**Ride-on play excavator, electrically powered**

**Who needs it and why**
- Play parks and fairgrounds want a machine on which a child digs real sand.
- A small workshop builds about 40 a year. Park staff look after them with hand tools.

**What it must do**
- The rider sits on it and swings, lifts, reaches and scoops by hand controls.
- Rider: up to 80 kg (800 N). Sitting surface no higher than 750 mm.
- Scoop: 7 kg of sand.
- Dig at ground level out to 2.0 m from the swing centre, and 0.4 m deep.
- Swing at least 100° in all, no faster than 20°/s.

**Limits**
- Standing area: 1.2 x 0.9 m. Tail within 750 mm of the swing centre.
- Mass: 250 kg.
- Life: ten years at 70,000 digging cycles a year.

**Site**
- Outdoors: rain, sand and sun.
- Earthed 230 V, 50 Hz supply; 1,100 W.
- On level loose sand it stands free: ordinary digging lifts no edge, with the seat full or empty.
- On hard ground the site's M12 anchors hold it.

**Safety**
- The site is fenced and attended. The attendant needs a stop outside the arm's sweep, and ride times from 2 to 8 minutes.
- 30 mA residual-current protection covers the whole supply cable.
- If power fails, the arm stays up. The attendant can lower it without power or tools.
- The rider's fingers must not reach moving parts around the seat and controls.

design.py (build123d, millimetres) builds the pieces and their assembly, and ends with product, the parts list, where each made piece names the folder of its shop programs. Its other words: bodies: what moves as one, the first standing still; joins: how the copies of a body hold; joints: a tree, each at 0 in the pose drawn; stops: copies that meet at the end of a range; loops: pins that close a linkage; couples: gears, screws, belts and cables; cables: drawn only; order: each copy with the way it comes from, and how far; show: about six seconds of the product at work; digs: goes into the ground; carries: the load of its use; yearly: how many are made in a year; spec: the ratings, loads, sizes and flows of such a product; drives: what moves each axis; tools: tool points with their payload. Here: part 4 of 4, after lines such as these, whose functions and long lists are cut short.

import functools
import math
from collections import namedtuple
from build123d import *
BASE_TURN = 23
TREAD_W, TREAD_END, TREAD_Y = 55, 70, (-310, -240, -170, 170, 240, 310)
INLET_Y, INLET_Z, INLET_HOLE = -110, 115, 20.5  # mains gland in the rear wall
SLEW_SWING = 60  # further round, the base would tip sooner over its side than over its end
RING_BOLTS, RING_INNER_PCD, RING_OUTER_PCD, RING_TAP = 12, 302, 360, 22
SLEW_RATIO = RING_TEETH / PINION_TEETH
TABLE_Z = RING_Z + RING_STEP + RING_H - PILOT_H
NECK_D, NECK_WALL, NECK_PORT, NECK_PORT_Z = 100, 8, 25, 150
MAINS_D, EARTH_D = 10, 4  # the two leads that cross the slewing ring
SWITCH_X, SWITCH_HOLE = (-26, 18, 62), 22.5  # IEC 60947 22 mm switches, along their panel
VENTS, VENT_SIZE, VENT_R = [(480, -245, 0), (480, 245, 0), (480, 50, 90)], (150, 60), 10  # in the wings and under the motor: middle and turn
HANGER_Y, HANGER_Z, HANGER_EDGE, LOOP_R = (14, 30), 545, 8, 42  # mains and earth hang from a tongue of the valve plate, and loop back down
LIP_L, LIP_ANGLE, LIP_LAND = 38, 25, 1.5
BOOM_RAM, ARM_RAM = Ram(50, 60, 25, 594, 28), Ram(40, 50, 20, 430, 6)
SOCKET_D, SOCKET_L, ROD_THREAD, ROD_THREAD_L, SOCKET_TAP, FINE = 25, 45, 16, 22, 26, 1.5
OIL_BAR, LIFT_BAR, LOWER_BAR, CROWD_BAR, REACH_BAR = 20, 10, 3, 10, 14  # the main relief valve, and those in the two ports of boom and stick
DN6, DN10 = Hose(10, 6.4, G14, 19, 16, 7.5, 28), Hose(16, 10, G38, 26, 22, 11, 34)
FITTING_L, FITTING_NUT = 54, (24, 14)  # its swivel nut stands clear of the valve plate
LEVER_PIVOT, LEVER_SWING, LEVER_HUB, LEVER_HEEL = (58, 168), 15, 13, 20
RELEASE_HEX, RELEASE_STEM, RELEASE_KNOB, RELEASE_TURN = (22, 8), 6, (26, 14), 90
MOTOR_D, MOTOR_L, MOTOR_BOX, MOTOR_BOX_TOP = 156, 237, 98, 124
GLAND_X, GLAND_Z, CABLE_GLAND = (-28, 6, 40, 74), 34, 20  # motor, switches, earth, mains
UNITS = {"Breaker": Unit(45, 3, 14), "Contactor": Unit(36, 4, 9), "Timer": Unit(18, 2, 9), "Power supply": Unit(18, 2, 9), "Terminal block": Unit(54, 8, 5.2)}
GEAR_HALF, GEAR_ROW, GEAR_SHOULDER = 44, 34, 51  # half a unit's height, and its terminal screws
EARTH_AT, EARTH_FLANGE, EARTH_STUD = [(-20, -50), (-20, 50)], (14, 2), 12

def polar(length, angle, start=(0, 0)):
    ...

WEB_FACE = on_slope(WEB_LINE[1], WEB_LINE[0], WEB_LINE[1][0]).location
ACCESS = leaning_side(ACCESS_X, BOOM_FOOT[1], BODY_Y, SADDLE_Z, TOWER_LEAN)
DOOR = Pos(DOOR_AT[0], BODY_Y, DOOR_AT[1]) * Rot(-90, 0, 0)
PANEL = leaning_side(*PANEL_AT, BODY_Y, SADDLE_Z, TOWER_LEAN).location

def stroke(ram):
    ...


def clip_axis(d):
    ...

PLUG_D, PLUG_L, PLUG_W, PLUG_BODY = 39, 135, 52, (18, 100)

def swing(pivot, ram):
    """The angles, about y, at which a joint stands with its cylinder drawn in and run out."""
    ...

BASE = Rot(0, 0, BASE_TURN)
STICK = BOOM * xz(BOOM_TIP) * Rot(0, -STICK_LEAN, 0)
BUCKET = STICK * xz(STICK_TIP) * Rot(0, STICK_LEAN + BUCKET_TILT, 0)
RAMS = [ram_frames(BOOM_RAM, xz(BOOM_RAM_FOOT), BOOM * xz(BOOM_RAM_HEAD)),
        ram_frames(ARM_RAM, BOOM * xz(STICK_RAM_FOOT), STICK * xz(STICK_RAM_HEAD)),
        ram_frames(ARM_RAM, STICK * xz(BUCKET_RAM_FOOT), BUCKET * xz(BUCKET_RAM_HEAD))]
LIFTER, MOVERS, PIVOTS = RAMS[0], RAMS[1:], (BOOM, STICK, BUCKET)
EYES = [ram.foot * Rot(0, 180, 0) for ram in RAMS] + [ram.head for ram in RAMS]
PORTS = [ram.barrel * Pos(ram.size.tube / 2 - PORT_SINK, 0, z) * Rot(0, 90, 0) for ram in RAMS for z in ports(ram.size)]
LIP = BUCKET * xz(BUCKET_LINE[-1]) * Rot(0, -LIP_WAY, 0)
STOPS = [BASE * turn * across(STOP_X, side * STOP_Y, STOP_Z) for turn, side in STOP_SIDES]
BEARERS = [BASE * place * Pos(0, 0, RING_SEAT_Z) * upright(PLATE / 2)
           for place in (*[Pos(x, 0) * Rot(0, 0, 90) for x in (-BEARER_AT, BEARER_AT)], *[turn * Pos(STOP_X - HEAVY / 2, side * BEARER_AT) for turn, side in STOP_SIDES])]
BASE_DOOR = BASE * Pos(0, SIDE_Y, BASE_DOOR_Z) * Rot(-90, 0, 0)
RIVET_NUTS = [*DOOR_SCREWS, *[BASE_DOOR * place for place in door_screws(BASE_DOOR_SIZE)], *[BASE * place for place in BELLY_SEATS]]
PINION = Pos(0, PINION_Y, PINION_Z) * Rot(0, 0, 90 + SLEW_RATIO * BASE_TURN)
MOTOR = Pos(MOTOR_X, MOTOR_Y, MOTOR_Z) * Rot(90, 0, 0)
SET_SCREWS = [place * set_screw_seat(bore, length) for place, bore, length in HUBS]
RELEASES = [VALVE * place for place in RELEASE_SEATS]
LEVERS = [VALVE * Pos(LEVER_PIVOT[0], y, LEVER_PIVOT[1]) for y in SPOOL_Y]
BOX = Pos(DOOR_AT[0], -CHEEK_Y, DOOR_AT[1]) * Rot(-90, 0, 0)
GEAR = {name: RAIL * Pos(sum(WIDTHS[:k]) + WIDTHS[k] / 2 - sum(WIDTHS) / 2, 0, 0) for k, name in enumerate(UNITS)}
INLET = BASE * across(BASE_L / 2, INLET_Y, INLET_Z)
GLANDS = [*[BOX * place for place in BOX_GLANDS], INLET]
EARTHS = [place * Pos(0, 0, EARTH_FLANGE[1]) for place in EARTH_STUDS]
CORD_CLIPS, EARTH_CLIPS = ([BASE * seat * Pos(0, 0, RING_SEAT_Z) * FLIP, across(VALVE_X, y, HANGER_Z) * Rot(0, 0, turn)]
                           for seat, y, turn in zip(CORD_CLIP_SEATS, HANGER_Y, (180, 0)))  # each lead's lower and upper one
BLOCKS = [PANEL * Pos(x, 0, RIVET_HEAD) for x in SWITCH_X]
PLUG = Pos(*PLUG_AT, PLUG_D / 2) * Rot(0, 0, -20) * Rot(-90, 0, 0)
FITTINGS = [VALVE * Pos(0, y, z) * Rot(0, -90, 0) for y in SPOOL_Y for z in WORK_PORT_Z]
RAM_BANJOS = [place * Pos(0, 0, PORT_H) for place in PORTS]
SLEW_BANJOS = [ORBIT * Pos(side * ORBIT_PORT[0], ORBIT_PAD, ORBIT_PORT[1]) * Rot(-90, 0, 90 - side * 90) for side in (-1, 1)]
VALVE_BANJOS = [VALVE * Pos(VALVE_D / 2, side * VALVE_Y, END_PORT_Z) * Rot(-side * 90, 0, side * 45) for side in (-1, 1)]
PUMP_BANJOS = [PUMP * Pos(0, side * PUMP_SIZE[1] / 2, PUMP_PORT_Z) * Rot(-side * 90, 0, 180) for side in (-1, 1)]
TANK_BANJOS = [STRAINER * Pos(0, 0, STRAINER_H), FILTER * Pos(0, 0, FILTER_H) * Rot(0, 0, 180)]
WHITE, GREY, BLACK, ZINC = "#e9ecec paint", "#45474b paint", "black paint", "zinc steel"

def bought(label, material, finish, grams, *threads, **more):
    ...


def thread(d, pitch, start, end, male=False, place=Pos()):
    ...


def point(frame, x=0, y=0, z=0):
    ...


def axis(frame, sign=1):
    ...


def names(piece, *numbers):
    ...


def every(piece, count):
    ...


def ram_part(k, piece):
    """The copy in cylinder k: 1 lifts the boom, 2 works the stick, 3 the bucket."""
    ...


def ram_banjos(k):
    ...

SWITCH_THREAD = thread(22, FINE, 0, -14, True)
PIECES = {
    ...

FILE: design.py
    "Gland nut": bought("hex lock nut M20 x 1.5", "brass", "nickel", 5, thread(CABLE_GLAND, FINE, 0, 3)),
    "Lock washer": bought("toothed lock washer M6, outer teeth", "spring steel", ZINC, 0.3),
    "Cover sleeve": bought("steel spacer 6.4 x 9 x 5", "steel", ZINC, 1.2),
    "Cover washer": bought("wide washer 6.4 x 18 x 1.6", "steel", ZINC, 2.8),
    "Nose spacer": bought("steel spacer 4.3 x 8 x 8", "steel", ZINC, 2.2),
    "Earth stud": bought("earthing weld stud M6 x 12 with contact flange 14, stainless", "stainless steel 304", "stainless steel", 5, thread(6, 1, EARTH_FLANGE[1], EARTH_FLANGE[1] + EARTH_STUD, True)),
    "Earth lug": bought("crimp ring terminal M6, 1.5 to 2.5 mm2", "copper", "tin", 2),
    "Emergency stop": bought("emergency stop button 22 mm, latching mushroom head", "PA6", "red plastic", 45, SWITCH_THREAD),
    "Start button": bought("push button 22 mm, flush", "PA6", "green plastic", 20, SWITCH_THREAD),
    "Key switch": bought("key switch 22 mm, two positions", "zinc", "chrome", 60, SWITCH_THREAD),
    "Contact block": bought("contact block 24 V 3 A for 22 mm switches, with fixing ring", "PA6", "black plastic", 25, thread(22, FINE, 0, -13)),
    "Mains plug": bought("European mains plug CEE 7/7, 230 V 16 A, IP44, with 30 mA residual-current breaker (PRCD), off button and no-volt release", "PA6", "black plastic", 220),
}

# Weldments (MAG fillet welds; the oil-tight seams of tank and barrels are leak-tested): each piece with the one it is welded to and the way it comes, in the order of welding.
UP, DOWN, NEAR, FAR, AHEAD, BEHIND = [0, 0, 1], [0, 0, -1], [0, -1, 0], [0, 1, 0], [-1, 0, 0], [1, 0, 0]


def turned(frame, way):
    return [round(v, 6) for v in (frame * Pos(*way)).position - frame.position]


def both(piece, onto, frame=Pos()):
    """A near and a far copy, each from its own side."""
    return [(f"{piece}-{k}", onto if "-" in onto else f"{onto}-{k}", turned(frame, way)) for k, way in ((1, NEAR), (2, FAR))]


def twins(piece, onto, way):
    return [(copy, onto, way) for copy in every(piece, 2)]


WELDMENTS = {
    "base": ("Base skin-1", [("Base side-1", "Base skin-1", turned(BASE, NEAR)), ("Door side-1", "Base skin-1", turned(BASE, FAR)), *twins("Cross member", "Base side-1", DOWN),
                             ("Track sole-1", "Base side-1", turned(BASE, NEAR)), ("Track sole-2", "Door side-1", turned(BASE, FAR)), ("Earth stud-3", "Cross member-2", DOWN)]),
    "ring seat": ("Ring seat-1", [*twins("Stop bracket", "Ring seat-1", UP), *[(bearer, "Ring seat-1", DOWN) for bearer in every("Bearer", len(BEARERS))]]),
    "turntable": ("Turntable-1", [("Neck-1", "Turntable-1", UP), ("Neck flange-1", "Neck-1", UP), *both("Stop pad", "Turntable-1")]),
    "frame": ("Upper deck-1", [*[(screen, "Upper deck-1", UP) for screen in every("Deck screen", len(VENTS))], *twins("Earth stud", "Upper deck-1", UP), *twins("Foot lug", "Upper deck-1", UP),
                               ("Tower cheek-1", "Upper deck-1", UP), ("Door cheek-1", "Upper deck-1", UP), *twins("Nose rib", "Upper deck-1", UP),
                               ("Front web-1", "Tower cheek-1", AHEAD), ("Valve plate-1", "Tower cheek-1", BEHIND), *twins("Deck rail", "Upper deck-1", UP), ("Tail tab-1", "Upper deck-1", UP)]),
    "hoop": ("Seat hoop-1", [*twins("Hoop foot", "Seat hoop-1", DOWN), ("Pan plate-1", "Seat hoop-1", UP)]),
    "tank": ("Tank hood-1", [("Tank floor-1", "Tank hood-1", DOWN), ("Tank outlet side-1", "Tank hood-1", NEAR), ("Tank side-1", "Tank hood-1", FAR),
                             *twins("Tank boss", "Tank hood-1", UP), ("Tank boss-3", "Tank outlet side-1", NEAR), ("Tank boss-4", "Tank hood-1", BEHIND),
                             ("Saddle leg-1", "Tank outlet side-1", NEAR), ("Saddle leg-2", "Tank side-1", FAR), ("Seat plate-1", "Saddle leg-1", UP)]),
    "boom": ("Boom side-2", [("Boom top-1", "Boom side-2", NEAR), ("Boom bottom-1", "Boom side-2", NEAR), ("Baffle-1", "Boom side-2", NEAR), ("Boom side-1", "Boom top-1", NEAR),
                             ("Tip boss-1", "Boom side-1", NEAR), ("Drum skin-1", "Boom side-1", NEAR), *both("Drum disc", "Drum skin-1"), ("Foot boss-1", "Drum disc-1", NEAR),
                             *twins("Knee lug", "Boom bottom-1", DOWN), *twins("Boom lug", "Boom top-1", UP), ("Hose clip-1", "Boom top-1", UP)]),
    "stick": ("Stick side-2", [("Stick front-1", "Stick side-2", NEAR), ("Stick rear-1", "Stick side-2", NEAR), ("Stick side-1", "Stick front-1", NEAR), ("Tip boss-2", "Stick side-1", NEAR),
                               *twins("Tail lug", "Stick front-1", turned(STICK, UP)), *twins("Stick lug", "Stick front-1", turned(STICK, AHEAD)),
                               *both("Stick doubler", "Stick side"), *both("Stick cheek", "Stick doubler")]),
    "bucket": ("Bucket shell-1", [("Bucket doubler-1", "Bucket shell-1", NEAR), *both("Bucket side", "Bucket shell-1"), ("Bucket lip-1", "Bucket shell-1", turned(LIP, BEHIND)),
                                  *twins("Bucket lug", "Bucket shell-1", turned(BUCKET, UP)), *twins("Bucket ear", "Bucket shell-1", turned(BUCKET, UP)), *both("Ear collar", "Bucket ear")]),
    **{f"barrel {k}": (ram_part(k, "barrel"), [*[(port, ram_part(k, "barrel"), turned(ram.foot, BEHIND)) for port in names("Port boss", 2 * k - 1, 2 * k)],  # then it is honed
                                              (ram_part(k, "cap"), ram_part(k, "barrel"), axis(ram.foot, -1)), (f"Cylinder eye-{k}", ram_part(k, "cap"), axis(ram.foot, -1))])
       for k, ram in enumerate(RAMS, 1)},
    **{f"rod end {k}": (f"Rod socket-{k}", [(f"Cylinder eye-{k + 3}", f"Rod socket-{k}", axis(ram.foot))]) for k, ram in enumerate(RAMS, 1)}}
MORE_WELDS = [("Cross member-1", "Door side-1"), ("Cross member-2", "Door side-1"), ("Front web-1", "Door cheek-1"), ("Valve plate-1", "Door cheek-1"),
              ("Tank floor-1", "Tank side-1"), ("Tank floor-1", "Tank outlet side-1"), ("Boom side-1", "Boom bottom-1"), ("Tip boss-1", "Boom side-2"),
              ("Drum skin-1", "Boom side-2"), ("Drum skin-1", "Boom top-1"), ("Drum skin-1", "Boom bottom-1"), ("Foot boss-1", "Drum disc-2"),
              ("Stick side-1", "Stick rear-1"), ("Tip boss-2", "Stick side-2"), ("Baffle-1", "Boom top-1"), ("Baffle-1", "Boom bottom-1"), ("Seat plate-1", "Saddle leg-2"),
              *[(f"Nose rib-{k}", f"Foot lug-{k}") for k in (1, 2)], ("Nose rib-1", "Tower cheek-1"), ("Nose rib-2", "Door cheek-1"),
              *[(piece, side) for piece in ("Bucket lip-1", "Bucket doubler-1") for side in every("Bucket side", 2)]]
BUSHES = {"Foot boss-1": every("Foot bush", 2), "Tip boss-1": names("Tip bush", 1, 2), "Tip boss-2": names("Tip bush", 3, 4),
          **{f"Cylinder eye-{k}": [f"Eye bush-{k}"] for k in range(1, 7)}}

PIN_SEATS = {"Eye pin-1": ["Foot lug-1"], "Eye pin-2": ["Boom lug-1"], "Eye pin-3": ["Stick lug-1"], "Eye pin-4": ["Knee lug-1"], "Eye pin-5": ["Tail lug-1"],
             "Eye pin-6": ["Bucket lug-1"], "Tip pin-1": ["Stick cheek-1"], "Tip pin-2": ["Ear collar-1", "Bucket ear-1"]}


def welded(name):
    first, rest = WELDMENTS[name]
    return [first, *[copy for copy, _, _ in rest]]


def put(copies, way=None, travel=40):
    return {"put": [copies] if isinstance(copies, str) else copies, **({"from": way, "travel": travel} if way else {})}


def group(name, *steps):
    return {"group": name, "steps": list(steps)}


def weld_up(name, *then):
    """Welded, then bushed."""
    first, rest = WELDMENTS[name]
    bushes = [put(bush, way) for seat in welded(name) for bush, way in zip(BUSHES.get(seat, []), (NEAR, FAR))]
    return group(name, put(first), *[put(copy, way, 260) for copy, _, way in rest], *bushes, *then)


def pin_parts(kind, k):
    return [f"{kind} pin-{k}", f"{kind} circlip-{k}", f"Grease nipple-{k if kind == 'Eye' else k + len(EYES)}"]


def pin_up(kind, k):
    shaft, ring, nipple = pin_parts(kind, k)
    return [put(shaft, NEAR, 100), put(ring, FAR), put(nipple, FAR)]


def ram_steps(k):
    """The rod is held by its eye while the piston's nut is tightened. A rod seal folds in and out through the guide."""
    ram, part = RAMS[k - 1], functools.partial(ram_part, k)
    out, back = axis(ram.foot), axis(ram.foot, -1)
    return [group(f"gland {k}", put(part("gland")), put(part("gland seal"), back), put(part("rod seal"), back), put(part("guide"), back), put(part("wiper"), out)),
            group(f"piston {k}", put(part("piston")), put(part("piston seal"), back), put(part("wear band"), out)),
            weld_up(f"rod end {k}"),
            group(f"rod {k}", put(part("rod")), put(f"@gland {k}", out, ram.size.closed), put(f"@rod end {k}", out),
                  put(f"Seat seal-{k}", back), put(f"@piston {k}", back, 60), put(f"Piston nut-{k}", back)),
            weld_up(f"barrel {k}", put(f"@rod {k}", out, ram.size.closed),
                    put(ram_banjos(k), turned(ram.foot, BEHIND)))]


def barrel_body(k):
    return [*welded(f"barrel {k}"), f"Eye bush-{k}", *[ram_part(k, piece) for piece in ("gland", "guide", "gland seal", "rod seal", "wiper")], *ram_banjos(k)]


def rod_body(k):
    return [*welded(f"rod end {k}"), f"Eye bush-{k + 3}", *[ram_part(k, piece) for piece in ("rod", "piston", "piston seal", "wear band")], f"Piston nut-{k}", f"Seat seal-{k}"]


LINKS = ("upper", "boom", "stick", "bucket")
LEVER_NAMES = ("slew lever", "stick lever", "bucket lever", "boom lever")
LEVER_RODS = ("Long lever-1", "Short lever-1", "Short lever-2", "Long lever-2")
RELEASE_NAMES = ("stick release", "boom release")
SWITCHGEAR = [f"{name}-1" for name in UNITS]
SWITCH_HEADS = ["Emergency stop-1", "Start button-1", "Key switch-1"]
ROTOR = ["Motor shaft-1", "Motor hub-1", "Coupling spider-1", "Pump hub-1", "Pump shaft-1", *every("Hub screw", 2)]
MOUNT_PARTS = [[f"Mount {piece}-{k}" for piece in ("foot", "rubber", "plate")] for k in range(1, 5)]


def earth_parts(k):
    return [f"{piece}-{k}" for piece in ("Earth lug", "Lock washer", "Earth nut")]


def hang(cover, place, first, count=4):
    """Rivet nuts, then the door, then its screws."""
    numbers = range(first, first + count)
    return [put(names("Rivet nut", *numbers), axis(place)), put(cover, axis(place), 60), put(names("Door screw", *numbers), axis(place))]

BODIES = {
    "base": welded("base"),
    "upper": ["Slewing ring outer-1", *every("Outer race screw", RING_BOLTS), *welded("turntable"), "Slew motor-1", *every("Slew motor screw", 2), *welded("frame"),
              *every("Neck screw", 6), "Tower cover-1", "Seat shell-1", *every("Skirt", 2), *every("Cover screw", 9), "Cover washer-1", "Access plug-1", *welded("hoop"),
              *every("Cover sleeve", 9), "Seat pad-1", "Pan pad-1", "Service door-1", "Switch panel-1", *every("Rivet nut", 8), *every("Door screw", 8), "Deck guard-1", "Neck guard-1",
              "Cord clip-2", "Earth clip-2", *names("Clip screw", 2, 4), *every("Release valve", 2), "Nose seal-1",
              "Drum seal-1", "Nose panel-1", *every("Nose spacer", 4), *every("Nose screw", 4), "Drain cock-1", "Fan duct-1", "Grease nipple-10", *every("Suction banjo", 2), *every("Gland nut", 4),
              *every("Hoop screw", 4), *welded("tank"), *every("Tank screw", 4), "Return filter-1", "Breather-1", "Strainer-1", *sum(MOUNT_PARTS, []), *every("Mount nut", 4),
              "Motor-1", "Bell housing-1", *every("Bell screw", 4), "Pump-1", *every("Pump screw", 2), "Valve-1", *every("Valve screw", 4), *every("Hose fitting", 8),
              *names("Banjo", *range(5, 11)), "Switch box-1", "DIN rail-1", *every("Box screw", 2), *SWITCHGEAR, "Box lid-1", *every("Lid screw", 4), *every("Cable gland", 4),
              *earth_parts(1), *earth_parts(2), *SWITCH_HEADS, *every("Contact block", 3), "Foot pin-1", "Grease nipple-9", "Keeper-1", *every("Keeper screw", 2), *pin_parts("Eye", 1)],
    "pinion": ["Slew motor shaft-1", "Pinion-1", "Pinion washer-1", "Pinion screw-1"],
    "rotor": ROTOR,
    "boom": [*welded("boom"), *BUSHES["Foot boss-1"], *BUSHES["Tip boss-1"], *pin_parts("Eye", 4), *pin_parts("Eye", 2)],
    "stick": [*welded("stick"), *BUSHES["Tip boss-2"], *pin_parts("Tip", 1), *pin_parts("Eye", 5), *pin_parts("Eye", 3)],
    "bucket": [*welded("bucket"), *pin_parts("Tip", 2), *pin_parts("Eye", 6)],
    **{f"{LINKS[k]} barrel": barrel_body(k) for k in (1, 2, 3)},
    **{f"{LINKS[k]} rod": rod_body(k) for k in (1, 2, 3)},
    **{name: [f"Release knob-{k}"] for k, name in enumerate(RELEASE_NAMES, 1)},
    **{name: [f"Lever socket-{k}", rod, f"Lever pin-{k}", f"Knob-{k}"] for k, (name, rod) in enumerate(zip(LEVER_NAMES, LEVER_RODS), 1)}}


def hinge(name, on, frame, way=FAR, **more):
    return {"name": name, "type": "hinge", "on": on, "moves": more.pop("moves", name), "at": point(frame), "axis": way, **more}


def arm_joints(k):
    """A link's hinge, and the barrel's hinge and the rod's slide of the cylinder that works it."""
    ram, link = RAMS[k - 1], LINKS[k]
    return [hinge(link, LINKS[k - 1], PIVOTS[k - 1], range=sorted(swing(PIVOTS[k - 1], ram))),
            hinge(f"{link} barrel", LINKS[k - 1], ram.foot),
            {"name": f"{link} rod", "type": "slide", "on": f"{link} barrel", "moves": f"{link} rod", "at": point(ram.gland), "axis": axis(ram.foot), "range": rod_range(ram)}]


def rod_range(ram):
    return [round(-ram.out, 2), round(stroke(ram.size) - ram.out, 2)]


def stroke_ends(k):
    """The rod's tip meets the cap, and the piston the guide: these end the link's swing too."""
    ram, meeting = RAMS[k - 1], (("rod", "cap"), ("piston", "guide"))
    return [{"joint": joint, "at": at, "between": [ram_part(k, piece) for piece in pieces]}
            for joint, ends in ((f"{LINKS[k]} rod", rod_range(ram)), (LINKS[k], swing(PIVOTS[k - 1], ram))) for at, pieces in zip(ends, meeting)]


def force(bar, d, rod=0):
    """Less a tenth for the seals."""
    return round(0.9 * bar / 10 * (d ** 2 - rod ** 2) * math.pi / 4, -1)


def thrust(ram):
    """Rated is its pull and peak its push at the main relief valve's setting."""
    return {"rated": force(OIL_BAR, ram.bore, ram.rod), "peak": force(OIL_BAR, ram.bore)}


def scene(seconds, slew, *angles, pulled):
    move = {"slew": slew, **{name: 12 * pulled.get(name.split()[0], 0) for name in LEVER_NAMES}}
    for link, pivot, ram, angle in zip(LINKS[1:], PIVOTS, RAMS, angles):
        head = Pos(pivot.position) * Rot(0, angle, 0) * Pos(ram.head.position - pivot.position)
        move[f"{link} rod"] = round((head.position - ram.foot.position).length - ram.size.closed - ram.out, 1)
    return {"move": move, "seconds": seconds}


# Hoses and cables. A way is a body with the points that it carries. Where a hose passes a steel edge it wears a spiral guard

def mouth(body, frame, sign):
    return [body, point(frame), axis(frame, sign)]


def lead(d, start, *ways, end, finish="black rubber"):
    return {"d": d, "finish": finish, "through": [mouth(*start, 1), *[[body, list(spot)] for body, *spots in ways for spot in spots], mouth(*end, -1)]}


def tail(body, place, hose=DN6):
    return body, place * Pos(hose.tail, 0, hose.rise) * Rot(0, 90, 0)


def work_port(k):
    return "upper", FITTINGS[k] * Pos(0, 0, FITTING_L)


def into_boom(k, lane):
    """From the valve, in a bight that gives the boom its swing, through the drum and up the boom to the baffle."""
    _, y, z = point(FITTINGS[k])
    return (work_port(k), ("upper", (-100, (2 * y + lane) / 3, z - 18), (-150, lane, z / 2 + 328)),
            ("boom", (-198, lane, 738), (-243, lane, 757), (-278, lane, 777), (-312, lane, 815), (-480, lane, 912), (-700, lane, 1030)))


def slew_hose(k, side, *past_box):
    return lead(DN6.d, work_port(k), ("upper", *past_box, (side * 15 - 15, -20, 390), (side * 15, -12, 270), (side * 13, -8, 205), (side * 24, -3, 165),
                                  (side * 54, 0, NECK_PORT_Z), (side * 100, 18, 152), (side * 122, 80, 168), (side * 105, 145, 186)), end=tail("upper", SLEW_BANJOS[k]))


def terminal(name, side, end):
    """The first (end -1) or last (end 1) screw of a row."""
    return "upper", GEAR[name] * Pos(end * (UNITS[name].ways - 1) * UNITS[name].pitch / 2, side * GEAR_ROW, GEAR_SHOULDER)


def link_wire(a, b, side, colour):
    start, end = terminal(a, side, -1), terminal(b, side, 1)
    middle, span = (start[1].position + end[1].position) / 2, end[1].position.X - start[1].position.X
    return lead(2.5, start, ("upper", (middle.X, middle.Y + min(span / 2, 24), middle.Z)), end=end, finish=f"{colour} plastic")


def box_entry(k):
    """Above gland k, on the underside of the unit that its cable feeds."""
    return "upper", BOX * Pos(GLAND_X[k], GEAR_HALF, GLAND_Z) * Rot(-90, 0, 0)


def contact(k, side):
    return "upper", BLOCKS[k] * Pos(side * 8, -19, -28) * Rot(90, 0, 0)


def earth_end(body, k):
    return body, EARTHS[k] * Pos(21, 0, 2.5) * Rot(0, 90, 0)


def gland_way(gland):
    """Straight through a cable gland, from inside to outside."""
    return [point(gland, 0, 0, z) for z in (-6, 8, 22, 32)]


def clip_way(clip, d, *stations):
    return [point(clip, 0, y, clip_axis(d)) for y in stations]


def hanging(clip, d, radius):
    """Up the slew axis to the upper clip, and over toward the rear."""
    x, y, z = point(clip, 0, 0, clip_axis(d))
    arch = [polar(radius, angle, (x + radius, z + 5)) for angle in (180, 135, 90, 45, 0)]
    return [(x, y, z - 30), (x, y, z - 7), *[(round(u, 1), y, round(w, 1)) for u, w in arch]]


on_base, EARTH_COLOUR = functools.partial(point, BASE), "#9acd32 plastic"
HOSES = [
    lead(DN10.d, tail("upper", TANK_BANJOS[0], DN10), ("upper", (398, -139.5, 319)), end=tail("upper", PUMP_BANJOS[0], DN10)),  # suction
    lead(DN6.d, tail("upper", PUMP_BANJOS[1]), ("upper", (400, -132, 412), (290, -90, 490), (170, -77, 545), (95, -77, 605)), end=tail("upper", VALVE_BANJOS[0])),  # pressure
    lead(DN6.d, tail("upper", VALVE_BANJOS[1]), ("upper", (74, 70, 640), (105, 59, 588), (170, 55, 560)), end=tail("upper", TANK_BANJOS[1])),  # return
    slew_hose(0, -1, (-84, -40, 670), (-84, -35, 620), (-48, -30, 560), (-34, -24, 480)),
    slew_hose(1, 1, (-95, -44, 705), (-112, -49, 645), (-66, -50, 572), (-12, -38, 500)),
    lead(DN6.d, *into_boom(2, -17), ("boom", (-781, -13, 1072), (-840, -6, 1083), (-885, -5, 1094), (-929, -5, 1108), (-1009, -4, 1121)), end=tail("stick barrel", RAM_BANJOS[2])),
    lead(DN6.d, *into_boom(3, -6), ("boom", (-781, -3, 1072), (-840, 5, 1083), (-885, 5, 1094), (-929, 7, 1108), (-1009, 12, 1122)),
         ("stick barrel", (-1119, 18, 1114), (-1245, 12, 1086)), end=tail("stick barrel", RAM_BANJOS[3])),
    lead(DN6.d, *into_boom(4, 6), ("boom", (-778, 7, 1058), (-900, 0, 1038), (-1150, -5, 945), (-1380, -5, 869), (-1452, -5, 864), (-1500, -12, 861), (-1555, -34, 848)),
         ("stick", (-1631, -48, 821), (-1707, -48, 786), (-1765, -40, 736), (-1798, -16, 690)), end=tail("bucket barrel", RAM_BANJOS[4])),
    lead(DN6.d, *into_boom(5, 17), ("boom", (-778, 17, 1058), (-900, 12, 1038), (-1150, 6, 945), (-1380, 5, 869), (-1452, 5, 865), (-1519, 15, 871), (-1588, 40, 861)),
         ("stick", (-1668, 48, 841), (-1751, 47, 816), (-1795, 45, 765), (-1787, 44, 696)),
         ("bucket barrel", (-1743, 39, 590), (-1722, 32, 508), (-1717, 12, 445)), end=tail("bucket barrel", RAM_BANJOS[5])),
    lead(DN6.d, work_port(6), ("upper", (-110, 42, 670), (-205, 30, 598), (-280, 8, 545), (-335, 0, 450), (-388, 0, 345), (-436, 0, 312)), end=tail("boom barrel", RAM_BANJOS[0])),
    lead(DN6.d, work_port(7), ("upper", (-120, 42, 700), (-215, 35, 622), (-292, 22, 556), (-346, 19, 460), (-395, 17, 368), (-445, 17, 345)),
         ("boom barrel", (-484, 18, 385), (-520, 12, 482), (-567, 4, 619)), end=tail("boom barrel", RAM_BANJOS[1]))]
WIRING = [
    lead(MAINS_D, ("base", PLUG * Pos(0, 0, PLUG_L)),
         ("base", (248, -890, 9), (285, -815, 6), (313, -749, 6), (330, -640, 6), (400, -485, 6), (560, -300, 6), (652, -170, 6), (668, -70, 7), (662, 20, 20), (640, 105, 62), (600, 132, 106),
          *gland_way(INLET)[::-1], on_base(490, INLET_Y, 112), on_base(415, -140, 62), on_base(340, -178, 16), on_base(268, -198, 10), on_base(198, -184, 11),
          *clip_way(CORD_CLIPS[0], MAINS_D, 28, 7, -7, -28), on_base(66, -66, 13), on_base(18, -18, 30), (2, 4, 80)),
         ("upper", (5, 13, 170), (7, 14, 260), (8, 14, 400), *hanging(CORD_CLIPS[1], MAINS_D, LOOP_R), (92, 16, 480), (84, 26, 390), (55, 40, 325), (8, 47, 300), (-30, 36, 288), (-64, 2, 290),
          *gland_way(GLANDS[3])[::-1]), end=box_entry(3), finish="#4a4d4a rubber"),  # mains
    lead(9, box_entry(0), ("upper", *gland_way(GLANDS[0]), (-174, -34, 300), (-115, -48, 296), (-50, -48, 312), (0, -42, 360), (55, -20, 440), (150, -15, 472), (280, -8, 470), (342, 16, 466), (385, 75, 462)),
         end=("upper", MOTOR * Pos(-MOTOR_BOX / 2, MOTOR_BOX_TOP - 22, -100) * Rot(0, -90, 0))),  # motor
    lead(6, box_entry(1), ("upper", *gland_way(GLANDS[1]), (-148, -4, 304), (-122, 34, 308), (-88, 64, 335), (-50, 86, 385), (-30, 86, 480), (-30, 84, 590), (-60, 84, 622),
                           (-85, 84, 590), (-90, 84, 555), (-115, 84, 530), (-138, 84, 560), (-138, 83, 630)), end=contact(2, 1)),  # stop, start and key, with a loop to lay the panel aside
    *[lead(4, contact(k, 1), ("upper", point(BLOCKS[k], (SWITCH_X[k + 1] - SWITCH_X[k]) / 2, -36, -28)), end=contact(k + 1, -1)) for k in (0, 1)],
    lead(6.5, box_entry(2), ("upper", *gland_way(GLANDS[2]), (-114, -30, 300), (-90, -50, 274)), end=earth_end("upper", 0), finish=EARTH_COLOUR),  # earth, sheathed so that its gland seals
    lead(EARTH_D, earth_end("upper", 1), ("upper", (30, 52, 272), (62, 52, 305), (70, 46, 370), (67, 35, 460), *hanging(EARTH_CLIPS[1], EARTH_D, 30)[::-1], (8, 30, 400), (12, 28, 260), (18, 24, 170)),
         ("base", (24, 16, 80), on_base(48, -8, 28), on_base(95, -25, 13), *clip_way(EARTH_CLIPS[0], EARTH_D, -28, -7, 7, 16), on_base(194, -66, 13), on_base(193, -105, 12), on_base(186, -142, 15), on_base(199, -165, 24)),
         end=earth_end("base", 2), finish=EARTH_COLOUR),  # earth across the slewing ring
    *[link_wire(a, b, side, colour) for a, b in (("Breaker", "Terminal block"), ("Breaker", "Contactor"), ("Breaker", "Power supply"), ("Timer", "Power supply"), ("Contactor", "Timer"))
      for side, colour in ((-1, "brown"), (1, "blue"))]]

ORDER = [
    weld_up("base", put(every("Tread strip", len(TREAD_Y)), UP, 200), put("Cable gland-5", axis(INLET)), {"put": ["Gland nut-5"], "path": [turned(BASE, [-90, 0, 0]), [0, 0, -160]]},
            *[put(part, DOWN) for part in earth_parts(3)]),
    put("@base"),
    weld_up("turntable", put("Neck guard-1", DOWN)),
    group("slew drive", put(["Slew motor-1", "Slew motor shaft-1"]), put("Pinion-1", DOWN, 50), put("Pinion washer-1", DOWN), put("Pinion screw-1", DOWN), put(names("Banjo", 5, 6), FAR)),
    weld_up("ring seat", *[put([f"Buffer plate-{k}", f"Buffer rubber-{k}"], axis(STOPS[k - 1])) for k in (1, 2)], put(["Slewing ring inner-1", "Slewing ring outer-1"], UP, 80),
            put(every("Inner race screw", RING_BOLTS), DOWN), put("@turntable", UP), put(every("Outer race screw", RING_BOLTS), UP), put("@slew drive", UP, 260), put(every("Slew motor screw", 2), UP),
            put("Grease nipple-10", FAR), put(["Cord clip-1", "Earth clip-1"], DOWN), put(names("Clip screw", 1, 3), DOWN)),
    {**put("@ring seat", DOWN, 260), "turn": {"at": [0, 0, 0], "axis": UP, "angle": -12}}, put(every("Ring seat screw", 6), DOWN),
    put("Neck seal-1", turned(BASE, BEHIND), 120), put("Neck seal-2", turned(BASE, AHEAD), 120), *hang("Base door-1", BASE_DOOR, 9),
    *[put(names("Rivet nut", *range(k, k + 3)), axis(RIVET_NUTS[k])) for k in (13, 16)], put("Belly plate-1", DOWN, 60),
    *[put(names("Door screw", *range(k, k + 3)), axis(RIVET_NUTS[k])) for k in (13, 16)],
    weld_up("frame"), put("@frame", UP), put(every("Neck screw", 6), UP), put("Deck guard-1", UP), *[put(part, UP) for k in (1, 2) for part in earth_parts(k)],
    put(["Cord clip-2", "Earth clip-2"], BEHIND), put(names("Clip screw", 2, 4), BEHIND),
    group("box", put("Switch box-1"), put(every("Cable gland", 4), DOWN), put(every("Gland nut", 4), UP, 20)),
    put("@box", FAR, 200), put("DIN rail-1", FAR, 150), put(every("Box screw", 2), FAR, 150),
    *[put(unit, FAR, 150) for unit in SWITCHGEAR], put("Box lid-1", FAR, 100), put(every("Lid screw", 4), FAR, 100),
    group("valve", put(["Valve-1", *every("Lever socket", 4)]), put(every("Hose fitting", 8), AHEAD), put("Banjo-7", NEAR), put("Banjo-8", FAR)),
    put("@valve", BEHIND, 80), {"put": every("Valve screw", 4), "path": [[-70, 0, 0], [0, 0, 250]]},
    weld_up("tank", put(["Return filter-1", "Breather-1"], UP, 150), put("Strainer-1", NEAR, 120), put("Suction banjo-2", NEAR), put("Banjo-10", UP), put("Drain cock-1", BEHIND), put("Seat pad-1", UP)),
    put("@tank", UP, 100), put(every("Tank screw", 4), UP),
    *[put(parts, UP) for parts in MOUNT_PARTS],
    group("pump", put(["Pump-1", "Pump shaft-1"]), put("Pump hub-1", FAR), put("Hub screw-2", axis(SET_SCREWS[1])), put("Bell housing-1", FAR, 80), put(every("Pump screw", 2), NEAR)),
    group("power unit", put(["Motor-1", "Motor shaft-1"]), put("Motor hub-1", NEAR), put("Hub screw-1", axis(SET_SCREWS[0])), put("Coupling spider-1", NEAR),
          put("@pump", NEAR, 80), put(every("Bell screw", 4), NEAR, 100), put("Suction banjo-1", DOWN), put("Banjo-9", UP), put("Fan duct-1", FAR)),
    put("@power unit", UP, 100), put(every("Mount nut", 4), UP, 12),
    weld_up("hoop", put("Pan pad-1", UP)), put("@hoop", UP, 400), put(every("Hoop screw", 4), UP, 120),
    put("Seat shell-1", UP, 450), put("Tower cover-1", UP, 620), put("Drum seal-1", AHEAD, 60),
    *[put([f"Release valve-{k}", f"Release knob-{k}"], BEHIND) for k in (1, 2)],
    put(every("Cover sleeve", 4), NEAR), put("Skirt-1", NEAR), put(every("Cover screw", 4), NEAR),
    put(names("Cover sleeve", 5, 6, 7, 8), FAR), put("Skirt-2", FAR), put(names("Cover screw", 5, 6, 7, 8), FAR),
    put("Cover sleeve-9", BEHIND), put("Cover washer-1", BEHIND), put("Cover screw-9", BEHIND),
    group("panel", put("Switch panel-1"), put(SWITCH_HEADS, axis(PANEL)), put(every("Contact block", 3), axis(PANEL, -1))),
    *hang("Service door-1", DOOR, 1), *hang("@panel", PANEL, 5),
    *[step for k in (1, 4, 2, 3) for step in (put(LEVER_RODS[k - 1], UP, 40), put(f"Lever pin-{k}", BEHIND))], put(every("Knob", 4), UP),
    weld_up("boom"), put("@boom", AHEAD, 200), put("Foot pin-1", FAR, 200), {"put": ["Keeper-1"], "path": [[4, 0, 0], [0, 60, 0]]},
    put(every("Keeper screw", 2), FAR, 60), put("Grease nipple-9", FAR), put("Access plug-1", axis(ACCESS.location)),
    group("nose", put("Nose panel-1"), put("Nose seal-1", turned(WEB_FACE, BEHIND))),
    put(every("Nose spacer", 4), axis(WEB_FACE)), put("@nose", axis(WEB_FACE)), put(every("Nose screw", 4), axis(WEB_FACE)),
    *ram_steps(1), {"put": ["@barrel 1"], "path": [[-42, 0, -10], [0, -150, 0]]}, *pin_up("Eye", 1), *pin_up("Eye", 4),
    weld_up("stick"), put("@stick", AHEAD, 100), *pin_up("Tip", 1),
    *ram_steps(2), put("@barrel 2", turned(RAMS[1].foot, BEHIND), 100), *pin_up("Eye", 2), *pin_up("Eye", 5),
    weld_up("bucket"), put("@bucket", turned(BUCKET, DOWN), 100), *pin_up("Tip", 2),
    *ram_steps(3), {"put": ["@barrel 3"], "path": [turned(RAMS[2].foot, [10, 0, 0]), [-100, 0, 0]]}, *pin_up("Eye", 3), *pin_up("Eye", 6),
    put("Mains plug-1", UP)]

product = {
    "name": "Ride-on electro-hydraulic play excavator",
    "yearly": 40,
    "pieces": PIECES,
    "bodies": BODIES,
    # Screws and nuts are set with thread locker, except those of the earth studs and the doors; piston nuts, rod sockets and the pinion's screw with its strong grade.
    "joins": [*[[copy, onto, "weld"] for _, rest in WELDMENTS.values() for copy, onto, _ in rest], *[[*seam, "weld"] for seam in MORE_WELDS],
              *[[bush, seat, "press"] for seat, bushes in BUSHES.items() for bush in bushes],
              *[[strip, "Base skin-1", "glue"] for strip in every("Tread strip", len(TREAD_Y))], ["Seat pad-1", "Seat plate-1", "glue"], ["Pan pad-1", "Pan plate-1", "glue"],
              *[[shaft, seat, "press"] for shaft, seats in PIN_SEATS.items() for seat in seats],
              *[[f"Lever pin-{k}", seat, "press"] for k, rod in enumerate(LEVER_RODS, 1) for seat in (f"Lever socket-{k}", rod)],
              *[[seal, "Base skin-1", "glue"] for seal in every("Neck seal", 2)], ["Fan duct-1", "Motor-1", "clamp"], ["Drum seal-1", "Tower cover-1", "clamp"], ["Nose seal-1", "Nose panel-1", "clamp"],
              *[[f"Rivet nut-{k}", wall, "crimp"] for k, wall in enumerate(8 * ["Tower cover-1"] + 4 * ["Door side-1"] + 6 * ["Base skin-1"], 1)],  # its neck folds to a collar behind the wall
              ["Deck guard-1", "Upper deck-1", "snap"], ["Neck guard-1", "Neck-1", "press"],  # the neck guard's soft ribs stand 0.5 proud before it goes in
              *[[ram_part(k, piece), ram_part(k, "gland"), "press"] for k in (1, 2, 3) for piece in ("guide", "wiper")],
              *[[unit, "DIN rail-1", "snap"] for unit in SWITCHGEAR], ["Access plug-1", "Tower cover-1", "snap"]],
    "joints": [hinge("slew", "base", Pos(0, 0, TABLE_Z), UP, moves="upper", range=[BASE_TURN - SLEW_SWING, BASE_TURN + SLEW_SWING]),
               hinge("pinion", "upper", PINION, UP), hinge("pump", "upper", MOTOR, NEAR, moves="rotor"),
               *arm_joints(1), *arm_joints(2), *arm_joints(3),
               *[hinge(name, "upper", place, BEHIND, range=[0, RELEASE_TURN], holds_by=[f"Release knob-{k}", f"Release valve-{k}"])
                 for k, (name, place) in enumerate(zip(RELEASE_NAMES, RELEASES), 1)],
               # The spools' springs centre the levers
               *[hinge(name, "upper", place, range=[-LEVER_SWING, LEVER_SWING], holds_by="hand") for name, place in zip(LEVER_NAMES, LEVERS)]],
    "loops": [{"between": [f"{LINKS[k]} rod", LINKS[k]], "at": point(ram.head), "axis": FAR} for k, ram in enumerate(RAMS, 1)],
    "couples": [{"follows": "pinion", "drive": "slew", "ratio": -SLEW_RATIO, "between": ["Pinion-1", "Slewing ring inner-1"]}],
    "stops": [*[{"joint": "slew", "at": BASE_TURN + side * SLEW_SWING, "between": [f"Stop pad-{k}", f"Buffer rubber-{k}"]} for k, side in ((1, -1), (2, 1))],
              *stroke_ends(1), *stroke_ends(2), *stroke_ends(3),
              *[{"joint": name, "at": at, "between": [f"Release knob-{k}", f"Release valve-{k}"]} for k, name in enumerate(RELEASE_NAMES, 1) for at in (0, RELEASE_TURN)],
              # A lever's swing ends with its spool's travel, inside the valve
              *[{"joint": name, "at": side * LEVER_SWING, "between": [f"Lever socket-{k}", "Valve-1"]} for k, name in enumerate(LEVER_NAMES, 1) for side in (-1, 1)]],
    # Digging in loose sand or chips then lifts no edge of the base at any slew, with the seat empty too. A lip that is caught fast near full reach
    # can still lever it up: on other ground, and as a fixed ride, the base is anchored through its soles. The throttles also set how fast the arm can sink.
    "drives": [{"joint": "slew", "by": ["Slew motor-1", "Slew motor shaft-1"], "rated": 215, "peak": 270, "speed": 18},
               {"joint": "boom rod", "by": ["Boom barrel-1", "Boom piston-1"], "rated": force(LIFT_BAR, BOOM_RAM.bore), "peak": force(LIFT_BAR, BOOM_RAM.bore), "speed": 47},
               {"joint": "stick rod", "by": ["Arm barrel-1", "Arm piston-1"], "rated": force(CROWD_BAR, ARM_RAM.bore), "peak": force(REACH_BAR, ARM_RAM.bore, ARM_RAM.rod), "speed": 48},
               {"joint": "bucket rod", "by": ["Arm barrel-2", "Arm piston-2"], **thrust(ARM_RAM), "speed": 73},
               {"joint": "pump", "by": ["Motor-1", "Motor shaft-1"], "rated": 5.1, "peak": 9, "speed": 8400}],
    "tools": [{"on": "Bucket lip-1", "at": point(LIP, LIP_L), "payload_kg": 7}],  # a bucket full of sand
    # Mains, 230 V 10 A: plug with 30 mA residual-current breaker, 3 x 1.5 mm2 PUR torsion cable, terminal block, motor breaker, contactor, 3 x 1 mm2 cable, pump motor
    #   (5 A, 22 A at start). The cable is 10 m long and drawn short: the plug's off button is the attendant's stop, outside the arm's sweep
    #   It and the 2.5 mm2 torsion core that earths the base (both rated +-180 deg/m, 5 million cycles) are clipped under the ring and again in the tower,
    #   and hang straight for 500 between, clear of the slew hoses: the slew twists them +-120 deg/m at most.
    # Control, 24 V 0.6 A from the power supply behind the motor breaker: key switch, emergency stop, start button with the holding contact and timer
    #   in series with the contactor's coil, by one six-core cable. The stop button drops the contactor, and the pump with it.
    # Earth: from the terminal block to a welded stud on the upper deck, from a second one to a stud in the base, and through the motor's cable.
    # Oil, 7 l of HVLP 22, 5.5 l/min at 20 bar: strainer, pump, valve, return filter; each spool feeds its cylinder or the slew motor by two hoses, and locks it when centred.
    #   With the pump stopped, the pilot-operated checks hold boom and stick whatever the levers do, until a red release knob on the valve is turned:
    #   the link then sinks slowly, can be lifted by hand, and its hoses are free of pressure. Bucket and slew are let off by their levers.
    #   The bucket's hoses, the longest, lose about 6 bar at 20 C.
    "cables": HOSES + WIRING,
    "order": ORDER,
    "show": [scene(1.2, 0, 14, 55, 0, pulled={"boom": 1, "stick": -1}), scene(0.7, 0, -8, 55, 0, pulled={"boom": -1}),
             scene(1.3, 0, -3, 12, -85, pulled={"stick": 1, "bucket": 1}), scene(1, 0, 26, 12, -110, pulled={"boom": 1, "bucket": 1}),
             scene(1.3, 78, 26, 50, -110, pulled={"slew": 1, "stick": -1}), scene(0.8, 78, 26, 50, 0, pulled={"bucket": -1}),
             scene(1.4, 0, 0, 0, 0, pulled={"slew": -1, "boom": -1, "stick": 1})],
    "carries": [{"on": ["Seat shell-1"], "newtons": 800}],
    "digs": BODIES["bucket"],
    "spec": {"grams": 190000,
             "volts": 230, "watts": 1100,
             "flows": [{"of": "oil", "bar": OIL_BAR, "in": point(port, 0, 0, 1.5), "out": point(port, 0, 0, -6), "bore": 4} for port in PORTS]},
}
